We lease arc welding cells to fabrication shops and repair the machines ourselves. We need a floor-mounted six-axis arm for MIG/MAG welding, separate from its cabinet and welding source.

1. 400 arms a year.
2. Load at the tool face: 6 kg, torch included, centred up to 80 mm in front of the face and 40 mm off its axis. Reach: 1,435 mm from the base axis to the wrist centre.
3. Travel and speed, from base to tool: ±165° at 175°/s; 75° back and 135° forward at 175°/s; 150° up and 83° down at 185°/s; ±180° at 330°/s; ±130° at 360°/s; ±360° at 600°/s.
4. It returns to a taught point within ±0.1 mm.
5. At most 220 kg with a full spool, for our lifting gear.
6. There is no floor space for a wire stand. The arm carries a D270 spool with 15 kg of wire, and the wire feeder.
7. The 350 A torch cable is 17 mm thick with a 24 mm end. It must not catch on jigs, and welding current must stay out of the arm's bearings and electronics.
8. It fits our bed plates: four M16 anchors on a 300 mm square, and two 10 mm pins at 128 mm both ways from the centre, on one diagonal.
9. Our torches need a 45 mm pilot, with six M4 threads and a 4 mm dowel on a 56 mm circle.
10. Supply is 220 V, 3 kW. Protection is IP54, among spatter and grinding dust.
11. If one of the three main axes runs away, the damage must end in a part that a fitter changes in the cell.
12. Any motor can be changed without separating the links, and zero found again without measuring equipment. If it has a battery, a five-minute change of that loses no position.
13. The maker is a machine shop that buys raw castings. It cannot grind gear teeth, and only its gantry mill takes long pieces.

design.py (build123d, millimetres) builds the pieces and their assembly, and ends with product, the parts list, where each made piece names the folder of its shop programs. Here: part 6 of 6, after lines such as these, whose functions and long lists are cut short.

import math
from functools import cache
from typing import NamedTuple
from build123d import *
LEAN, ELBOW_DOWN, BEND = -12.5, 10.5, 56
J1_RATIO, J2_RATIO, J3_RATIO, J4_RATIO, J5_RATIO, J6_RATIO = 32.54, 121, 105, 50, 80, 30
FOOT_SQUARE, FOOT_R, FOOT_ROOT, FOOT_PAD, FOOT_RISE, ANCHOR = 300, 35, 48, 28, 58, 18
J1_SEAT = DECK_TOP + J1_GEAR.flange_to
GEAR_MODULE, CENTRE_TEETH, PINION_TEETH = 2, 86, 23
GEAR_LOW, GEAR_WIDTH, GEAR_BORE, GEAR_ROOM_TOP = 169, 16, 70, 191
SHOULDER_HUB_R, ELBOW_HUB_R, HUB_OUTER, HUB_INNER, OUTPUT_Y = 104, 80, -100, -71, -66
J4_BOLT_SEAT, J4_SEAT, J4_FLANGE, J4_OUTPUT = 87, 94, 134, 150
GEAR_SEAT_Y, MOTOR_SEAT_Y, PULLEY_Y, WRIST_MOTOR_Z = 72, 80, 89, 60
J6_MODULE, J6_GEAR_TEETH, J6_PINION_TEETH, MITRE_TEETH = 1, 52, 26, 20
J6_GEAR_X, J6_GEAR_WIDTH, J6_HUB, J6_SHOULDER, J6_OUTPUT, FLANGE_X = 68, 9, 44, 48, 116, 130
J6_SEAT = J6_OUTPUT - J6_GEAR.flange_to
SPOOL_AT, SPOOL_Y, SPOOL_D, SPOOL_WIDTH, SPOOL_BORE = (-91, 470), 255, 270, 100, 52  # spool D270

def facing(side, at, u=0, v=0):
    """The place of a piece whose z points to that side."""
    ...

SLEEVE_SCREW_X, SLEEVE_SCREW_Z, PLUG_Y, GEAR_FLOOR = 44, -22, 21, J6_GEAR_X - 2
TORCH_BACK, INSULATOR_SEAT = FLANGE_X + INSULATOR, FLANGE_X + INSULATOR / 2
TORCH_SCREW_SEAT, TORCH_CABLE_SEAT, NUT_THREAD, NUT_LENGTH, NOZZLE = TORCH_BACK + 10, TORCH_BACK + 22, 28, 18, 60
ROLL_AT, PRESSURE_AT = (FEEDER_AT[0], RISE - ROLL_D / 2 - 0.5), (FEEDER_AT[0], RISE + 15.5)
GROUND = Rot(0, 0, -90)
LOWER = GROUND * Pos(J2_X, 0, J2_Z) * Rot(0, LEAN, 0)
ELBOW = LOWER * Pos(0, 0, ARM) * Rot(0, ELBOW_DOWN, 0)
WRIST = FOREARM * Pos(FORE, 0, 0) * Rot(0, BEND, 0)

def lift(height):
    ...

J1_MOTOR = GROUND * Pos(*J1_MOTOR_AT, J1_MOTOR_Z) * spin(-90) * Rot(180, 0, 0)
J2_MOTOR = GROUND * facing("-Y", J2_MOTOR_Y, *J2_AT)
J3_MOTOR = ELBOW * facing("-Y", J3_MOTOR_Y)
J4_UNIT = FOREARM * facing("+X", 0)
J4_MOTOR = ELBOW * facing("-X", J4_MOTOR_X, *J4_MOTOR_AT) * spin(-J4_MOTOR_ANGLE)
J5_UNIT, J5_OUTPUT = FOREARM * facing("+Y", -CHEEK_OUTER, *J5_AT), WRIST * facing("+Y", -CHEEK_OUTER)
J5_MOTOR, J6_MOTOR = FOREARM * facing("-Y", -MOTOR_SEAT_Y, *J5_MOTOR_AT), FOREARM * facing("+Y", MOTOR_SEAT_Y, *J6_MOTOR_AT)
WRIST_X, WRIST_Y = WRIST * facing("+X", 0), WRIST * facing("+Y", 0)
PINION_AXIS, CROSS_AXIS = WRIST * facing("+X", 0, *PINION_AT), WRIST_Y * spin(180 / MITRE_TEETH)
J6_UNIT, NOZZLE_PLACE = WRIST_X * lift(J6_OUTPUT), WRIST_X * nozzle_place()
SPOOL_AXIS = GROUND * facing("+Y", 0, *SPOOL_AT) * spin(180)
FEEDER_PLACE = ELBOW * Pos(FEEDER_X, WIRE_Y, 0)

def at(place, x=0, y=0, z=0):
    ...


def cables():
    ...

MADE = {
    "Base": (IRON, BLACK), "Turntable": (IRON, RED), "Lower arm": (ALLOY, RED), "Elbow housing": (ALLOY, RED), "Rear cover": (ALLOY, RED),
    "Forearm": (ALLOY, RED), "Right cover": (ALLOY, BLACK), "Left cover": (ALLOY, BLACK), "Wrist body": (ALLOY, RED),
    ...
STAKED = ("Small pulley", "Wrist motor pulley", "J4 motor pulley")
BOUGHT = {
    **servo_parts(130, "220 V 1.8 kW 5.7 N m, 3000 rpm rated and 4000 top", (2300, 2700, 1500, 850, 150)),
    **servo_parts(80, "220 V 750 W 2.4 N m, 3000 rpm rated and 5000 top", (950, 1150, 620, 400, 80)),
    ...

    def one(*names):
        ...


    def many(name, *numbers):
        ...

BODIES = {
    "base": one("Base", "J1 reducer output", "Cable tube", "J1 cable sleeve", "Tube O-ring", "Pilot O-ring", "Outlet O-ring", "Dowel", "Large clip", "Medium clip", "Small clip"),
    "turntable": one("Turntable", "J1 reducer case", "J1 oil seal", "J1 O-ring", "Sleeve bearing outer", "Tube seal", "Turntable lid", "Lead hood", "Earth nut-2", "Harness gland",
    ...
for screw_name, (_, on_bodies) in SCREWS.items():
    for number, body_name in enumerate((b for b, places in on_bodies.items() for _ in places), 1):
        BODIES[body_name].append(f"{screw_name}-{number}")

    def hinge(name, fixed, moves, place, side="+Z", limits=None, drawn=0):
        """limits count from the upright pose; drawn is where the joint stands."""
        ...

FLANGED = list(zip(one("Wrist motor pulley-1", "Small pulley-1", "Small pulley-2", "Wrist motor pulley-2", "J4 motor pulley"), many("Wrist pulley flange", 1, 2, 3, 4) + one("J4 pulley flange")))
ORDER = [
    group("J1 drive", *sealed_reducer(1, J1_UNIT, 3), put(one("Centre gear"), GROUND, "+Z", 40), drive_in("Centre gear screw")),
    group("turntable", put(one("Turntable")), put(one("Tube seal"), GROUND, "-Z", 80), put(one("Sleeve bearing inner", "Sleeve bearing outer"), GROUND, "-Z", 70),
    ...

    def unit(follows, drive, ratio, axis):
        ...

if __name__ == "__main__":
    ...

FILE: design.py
    def drive(joint, frame, n, rated, peak, speed):
        return {"joint": joint, "by": [f"Servo {frame} stator-{n}", f"Servo {frame} rotor-{n}"], "rated": rated, "peak": peak, "speed": speed, "brake": True}

    product = {
        "name": "Six-axis arc welding robot",
        "yearly": 400,
        "pieces": {**{name: {"folder": name.lower().replace(" ", "_"), "material": material, "finish": finish, **({"set": True} if name in STAKED else {})}
                      for name, (material, finish) in MADE.items()}, **BOUGHT},
        "bodies": BODIES,
        # Lids, hub caps and belt covers are bedded in liquid gasket, and the wrist's cap and journal in sealant; neither is drawn
        "joins": [
            *[[f"Standoff-{n}", "Battery hatch-1", "press"] for n in (1, 2, 3, 4)],
            *[[f"Buffer-{n}", f"Stop pin-{n}", "glue"] for n in (1, 2, 3)],
            *[[wheel, flange, "stake"] for wheel, flange in FLANGED],
            *[[*one(a, b), "press"] for a, b in (
                ("J6 gear", "J6 reducer input"), ("J1 oil seal", "J1 reducer case"), ("J2 oil seal", "J2 reducer case"), ("J3 oil seal", "J3 reducer case"),
                ("Tube seal", "Turntable"), ("J4 oil seal", "Elbow housing"), ("J4 tube seal", "Rear cover"), ("Flange seal", "Wrist cap"), ("End cap", "Wrist body"),
                ("Sleeve bearing outer", "Turntable"), ("Fork bearing outer", "Forearm"), ("Shaft bearing outer-4", "Bearing sleeve"),
                ("Seal ring", "Forearm"), ("J6 tube", "Wrist body"), ("J6 tube seal", "Tool flange"), ("Cross shaft seal", "Journal"), ("Mitre gear-1", "Pinion shaft"), ("Mitre gear-2", "Cross shaft"),
                # m6 dowels and k5 shaft seats are drawn at their nominal size
                ("Small dowel-1", "Forearm"), ("Small dowel-2", "J5 reducer output"), ("Small dowel-3", "Tool flange"), ("Small dowel-4", "Tool flange"), ("Small dowel-5", "Torch insulator"),
                ("Dowel-1", "Base"), ("Dowel-2", "Lower arm"), ("Dowel-3", "Lower arm"), ("Sleeve bearing inner", "J1 reducer input"), ("Fork bearing inner", "Journal"),
                ("Shaft bearing inner-1", "Cross shaft"), ("Shaft bearing inner-2", "Cross shaft"), ("Shaft bearing inner-3", "Pinion shaft"), ("Shaft bearing inner-4", "Pinion shaft"))],
            *[[*one(a, b), "snap"] for a, b in (
                ("J1 cable sleeve", "Cable tube"), ("J4 cable sleeve", "J4 tube"), ("Lead hood", "Turntable lid"),
                ("Welding cable grommet", "Turntable"), ("Forearm grommet", "Forearm"), ("Outlet bush", "Spool case"))],
        ],
        "joints": [
            hinge("J1", "base", "turntable", GROUND * lift(J1_SEAT), limits=(-165, 165)),
            hinge("J2", "turntable", "lower arm", LOWER * Pos(0, OUTPUT_Y, 0), "+Y", (-75, 135), LEAN),
            hinge("J3", "lower arm", "elbow", ELBOW * Pos(0, OUTPUT_Y, 0), "+Y", (-150, 83), ELBOW_DOWN),  # swung over backward, the feeder passes on the lower arm's left
            hinge("J4", "elbow", "forearm", J4_UNIT * lift(J4_FLANGE), limits=(-180, 180)),
            hinge("J5", "forearm", "wrist", WRIST, "+Y", (-130, 130), BEND),
            hinge("J6", "wrist", "flange", J6_UNIT, limits=(-360, 360)),
            hinge("J1 input", "turntable", "J1 input", GROUND * lift(GEAR_LOW)),
            hinge("J1 rotor", "turntable", "J1 rotor", J1_MOTOR, "-Z"),
            hinge("J2 rotor", "turntable", "J2 rotor", J2_MOTOR, "-Z"),
            hinge("J3 rotor", "elbow", "J3 rotor", J3_MOTOR, "-Z"),
            hinge("J4 input", "elbow", "J4 input", J4_UNIT * lift(J4_SEAT)),
            hinge("J4 rotor", "elbow", "J4 rotor", J4_MOTOR, "-Z"),
            hinge("J5 input", "forearm", "J5 input", J5_UNIT),
            hinge("J5 rotor", "forearm", "J5 rotor", J5_MOTOR, "-Z"),
            hinge("J6 input", "wrist", "J6 input", WRIST_X * lift(J6_SEAT)),
            hinge("J6 pinion", "wrist", "J6 pinion", PINION_AXIS * lift(SLEEVE_SCREW_X)),
            hinge("J6 cross shaft", "wrist", "J6 cross shaft", CROSS_AXIS * lift(GEAR_SEAT_Y)),
            hinge("J6 rotor", "forearm", "J6 rotor", J6_MOTOR),
            {**hinge("spool", "turntable", "spool", SPOOL_AXIS * lift(SPOOL_Y)), "holds_by": one("Spool hub", "Spindle")},
            hinge("feed", "elbow", "feed roll", FEEDER_PLACE * facing("+Y", 0, *ROLL_AT)),
        ],
        "couples": [
            unit("J1 input", "J1", -J1_RATIO, 1),
            {"follows": "J1 rotor", "drive": "J1 input", "ratio": -CENTRE_TEETH / PINION_TEETH, "between": one("J1 pinion", "Centre gear")},
            unit("J2 rotor", "J2", J2_RATIO, 2),
            unit("J3 rotor", "J3", -J3_RATIO, 3),
            unit("J4 input", "J4", -J4_RATIO, 4),
            {"follows": "J4 rotor", "drive": "J4 input", "between": one("J4 motor pulley", "J4 pulley"), "belt": "J4 belt-1"},
            unit("J5 input", "J5", -J5_RATIO, 5),
            {"follows": "J5 rotor", "drive": "J5 input", "between": one("Wrist motor pulley-1", "Small pulley-1"), "belt": "J5 belt-1"},
            unit("J6 input", "J6", -J6_RATIO, 6),
            {"follows": "J6 pinion", "drive": "J6 input", "ratio": -J6_GEAR_TEETH / J6_PINION_TEETH, "between": one("Pinion shaft", "J6 gear")},
            {"follows": "J6 cross shaft", "drive": "J6 pinion", "ratio": -1, "between": many("Mitre gear", 2, 1)},
            # J5 turns the cross shaft against its belt as well, which the controller takes out
            {"follows": "J6 rotor", "drive": "J6 cross shaft", "between": one("Wrist motor pulley-2", "Small pulley-2"), "belt": "J6 belt-1"},
        ],
        "drives": [
            drive("J1", 130, 1, 490, 1220, 175), drive("J2", 130, 2, 550, 1500, 175), drive("J3", 80, 1, 200, 560, 185),
            drive("J4", 60, 1, 36, 105, 330), drive("J5", 40, 1, 17, 43, 360), {**drive("J6", 40, 2, 10, 30, 600), "with": "J5"},
            {"joint": "feed", "by": one("Feeder gearbox", "Feed roll"), "rated": 4, "peak": 8, "speed": 860, "brake": False},
        ],
        "tools": [{"on": "Tool flange-1", "at": list(at(WRIST, FLANGE_X)), "payload_kg": 6}],
        # Rails, all from the cabinet and the welding source, which stand apart:
        #   220 V three-phase from six drives: J1 and J2 (9 A, 27 A peak) by the turntable socket, each in a lead of its own; J3 (4.5 A, 13 A peak), J4 (2.8 A), J5 and J6 (1.5 A)
        #     by the arm socket, the trunk and the arm harness to the junction box, whose lid has four sockets that differ in size or keys: M20 for J3's power (20 A), M12 for its encoder, and M16 for J5 and J6.
        #     Each drive trips on its motor's overload.
        #   24 V, 4 A, from the brake relays: six brakes, in the motors' power leads.
        #   5 V, 1 A, from the drives: six encoders, in their own leads at J1 to J3 and in the one lead at J4 to J6.
        #   3.6 V, 0.3 mA, from the battery board's fused cell: the encoders' turn counters, by a lead to each socket.
        #   24 V, 5 A, from the welding source: feeder motor and gas valve, by the trunk's branch; the collision switch returns in the torch cable.
        #   Welding current, 350 A: welding socket, welding cable, feeder, torch cable, contact tip; it returns by the work clamp, and feeder and torch are insulated from the arm.
        #   Gas: coupling, trunk, branch, valve, torch cable, diffuser, nozzle.
        #   Stop: the buttons and the collision switch open a two-channel safety relay. It drops the drives' contactor and the brake relays, the feeder's 24 V, which shuts
        #     the gas valve too, and the welding source's enable, which ends the arc.
        #   Earth: a core in the trunk and in each motor lead, and a lead to a screw in each casting: base, turntable, lower arm, elbow and forearm.
        #     Connector plate and both lids are strapped to their castings. The cabinet holds the mains fuses.
        "cables": cables(),
        "order": ORDER,
        "show": [
            {"move": {"J1": -50, "J2": 30, "J3": 0, "J4": 0, "J5": 0, "J6": -90}, "seconds": 1.2},
            {"move": {"J1": -25, "J2": 48, "J3": -4, "J4": -25, "J5": -32, "J6": 0}, "seconds": 1},
            {"move": {"J1": 25, "J4": 25, "J6": 60, "feed": 900, "spool": -130}, "seconds": 2.2, "steady": True},
            {"move": {"J1": 120, "J2": 10, "J3": -70, "J4": 90, "J5": 20, "J6": 280}, "seconds": 1.3},
            {"move": {"J1": 0, "J2": 0, "J3": 0, "J4": 0, "J5": 0, "J6": 0}, "seconds": 1.3},
        ],
        "carries": [{"on": ["Feeder shelf-1"], "newtons": 150}, {"on": ["Spindle-1"], "newtons": 200}],  # the pull of the hoses, and a spool as it is pushed on
        "stands": False,
        "mounted": ["Base-1"],
        "spec": {"grams": 173000, "volts": 220, "watts": 3000, "ip": 54, "mates": [["Base-1", f"holes {FOOT_SQUARE}"], ["Tool flange-1", "PCD 56"]],
                 "flows": [{"of": "argon", "bar": 0.5, "in": list(at(WRIST, TORCH_BACK + 30)), "out": list(at(NOZZLE_PLACE, 6, 0, NOZZLE - 4)), "bore": 1.5}]},
    }
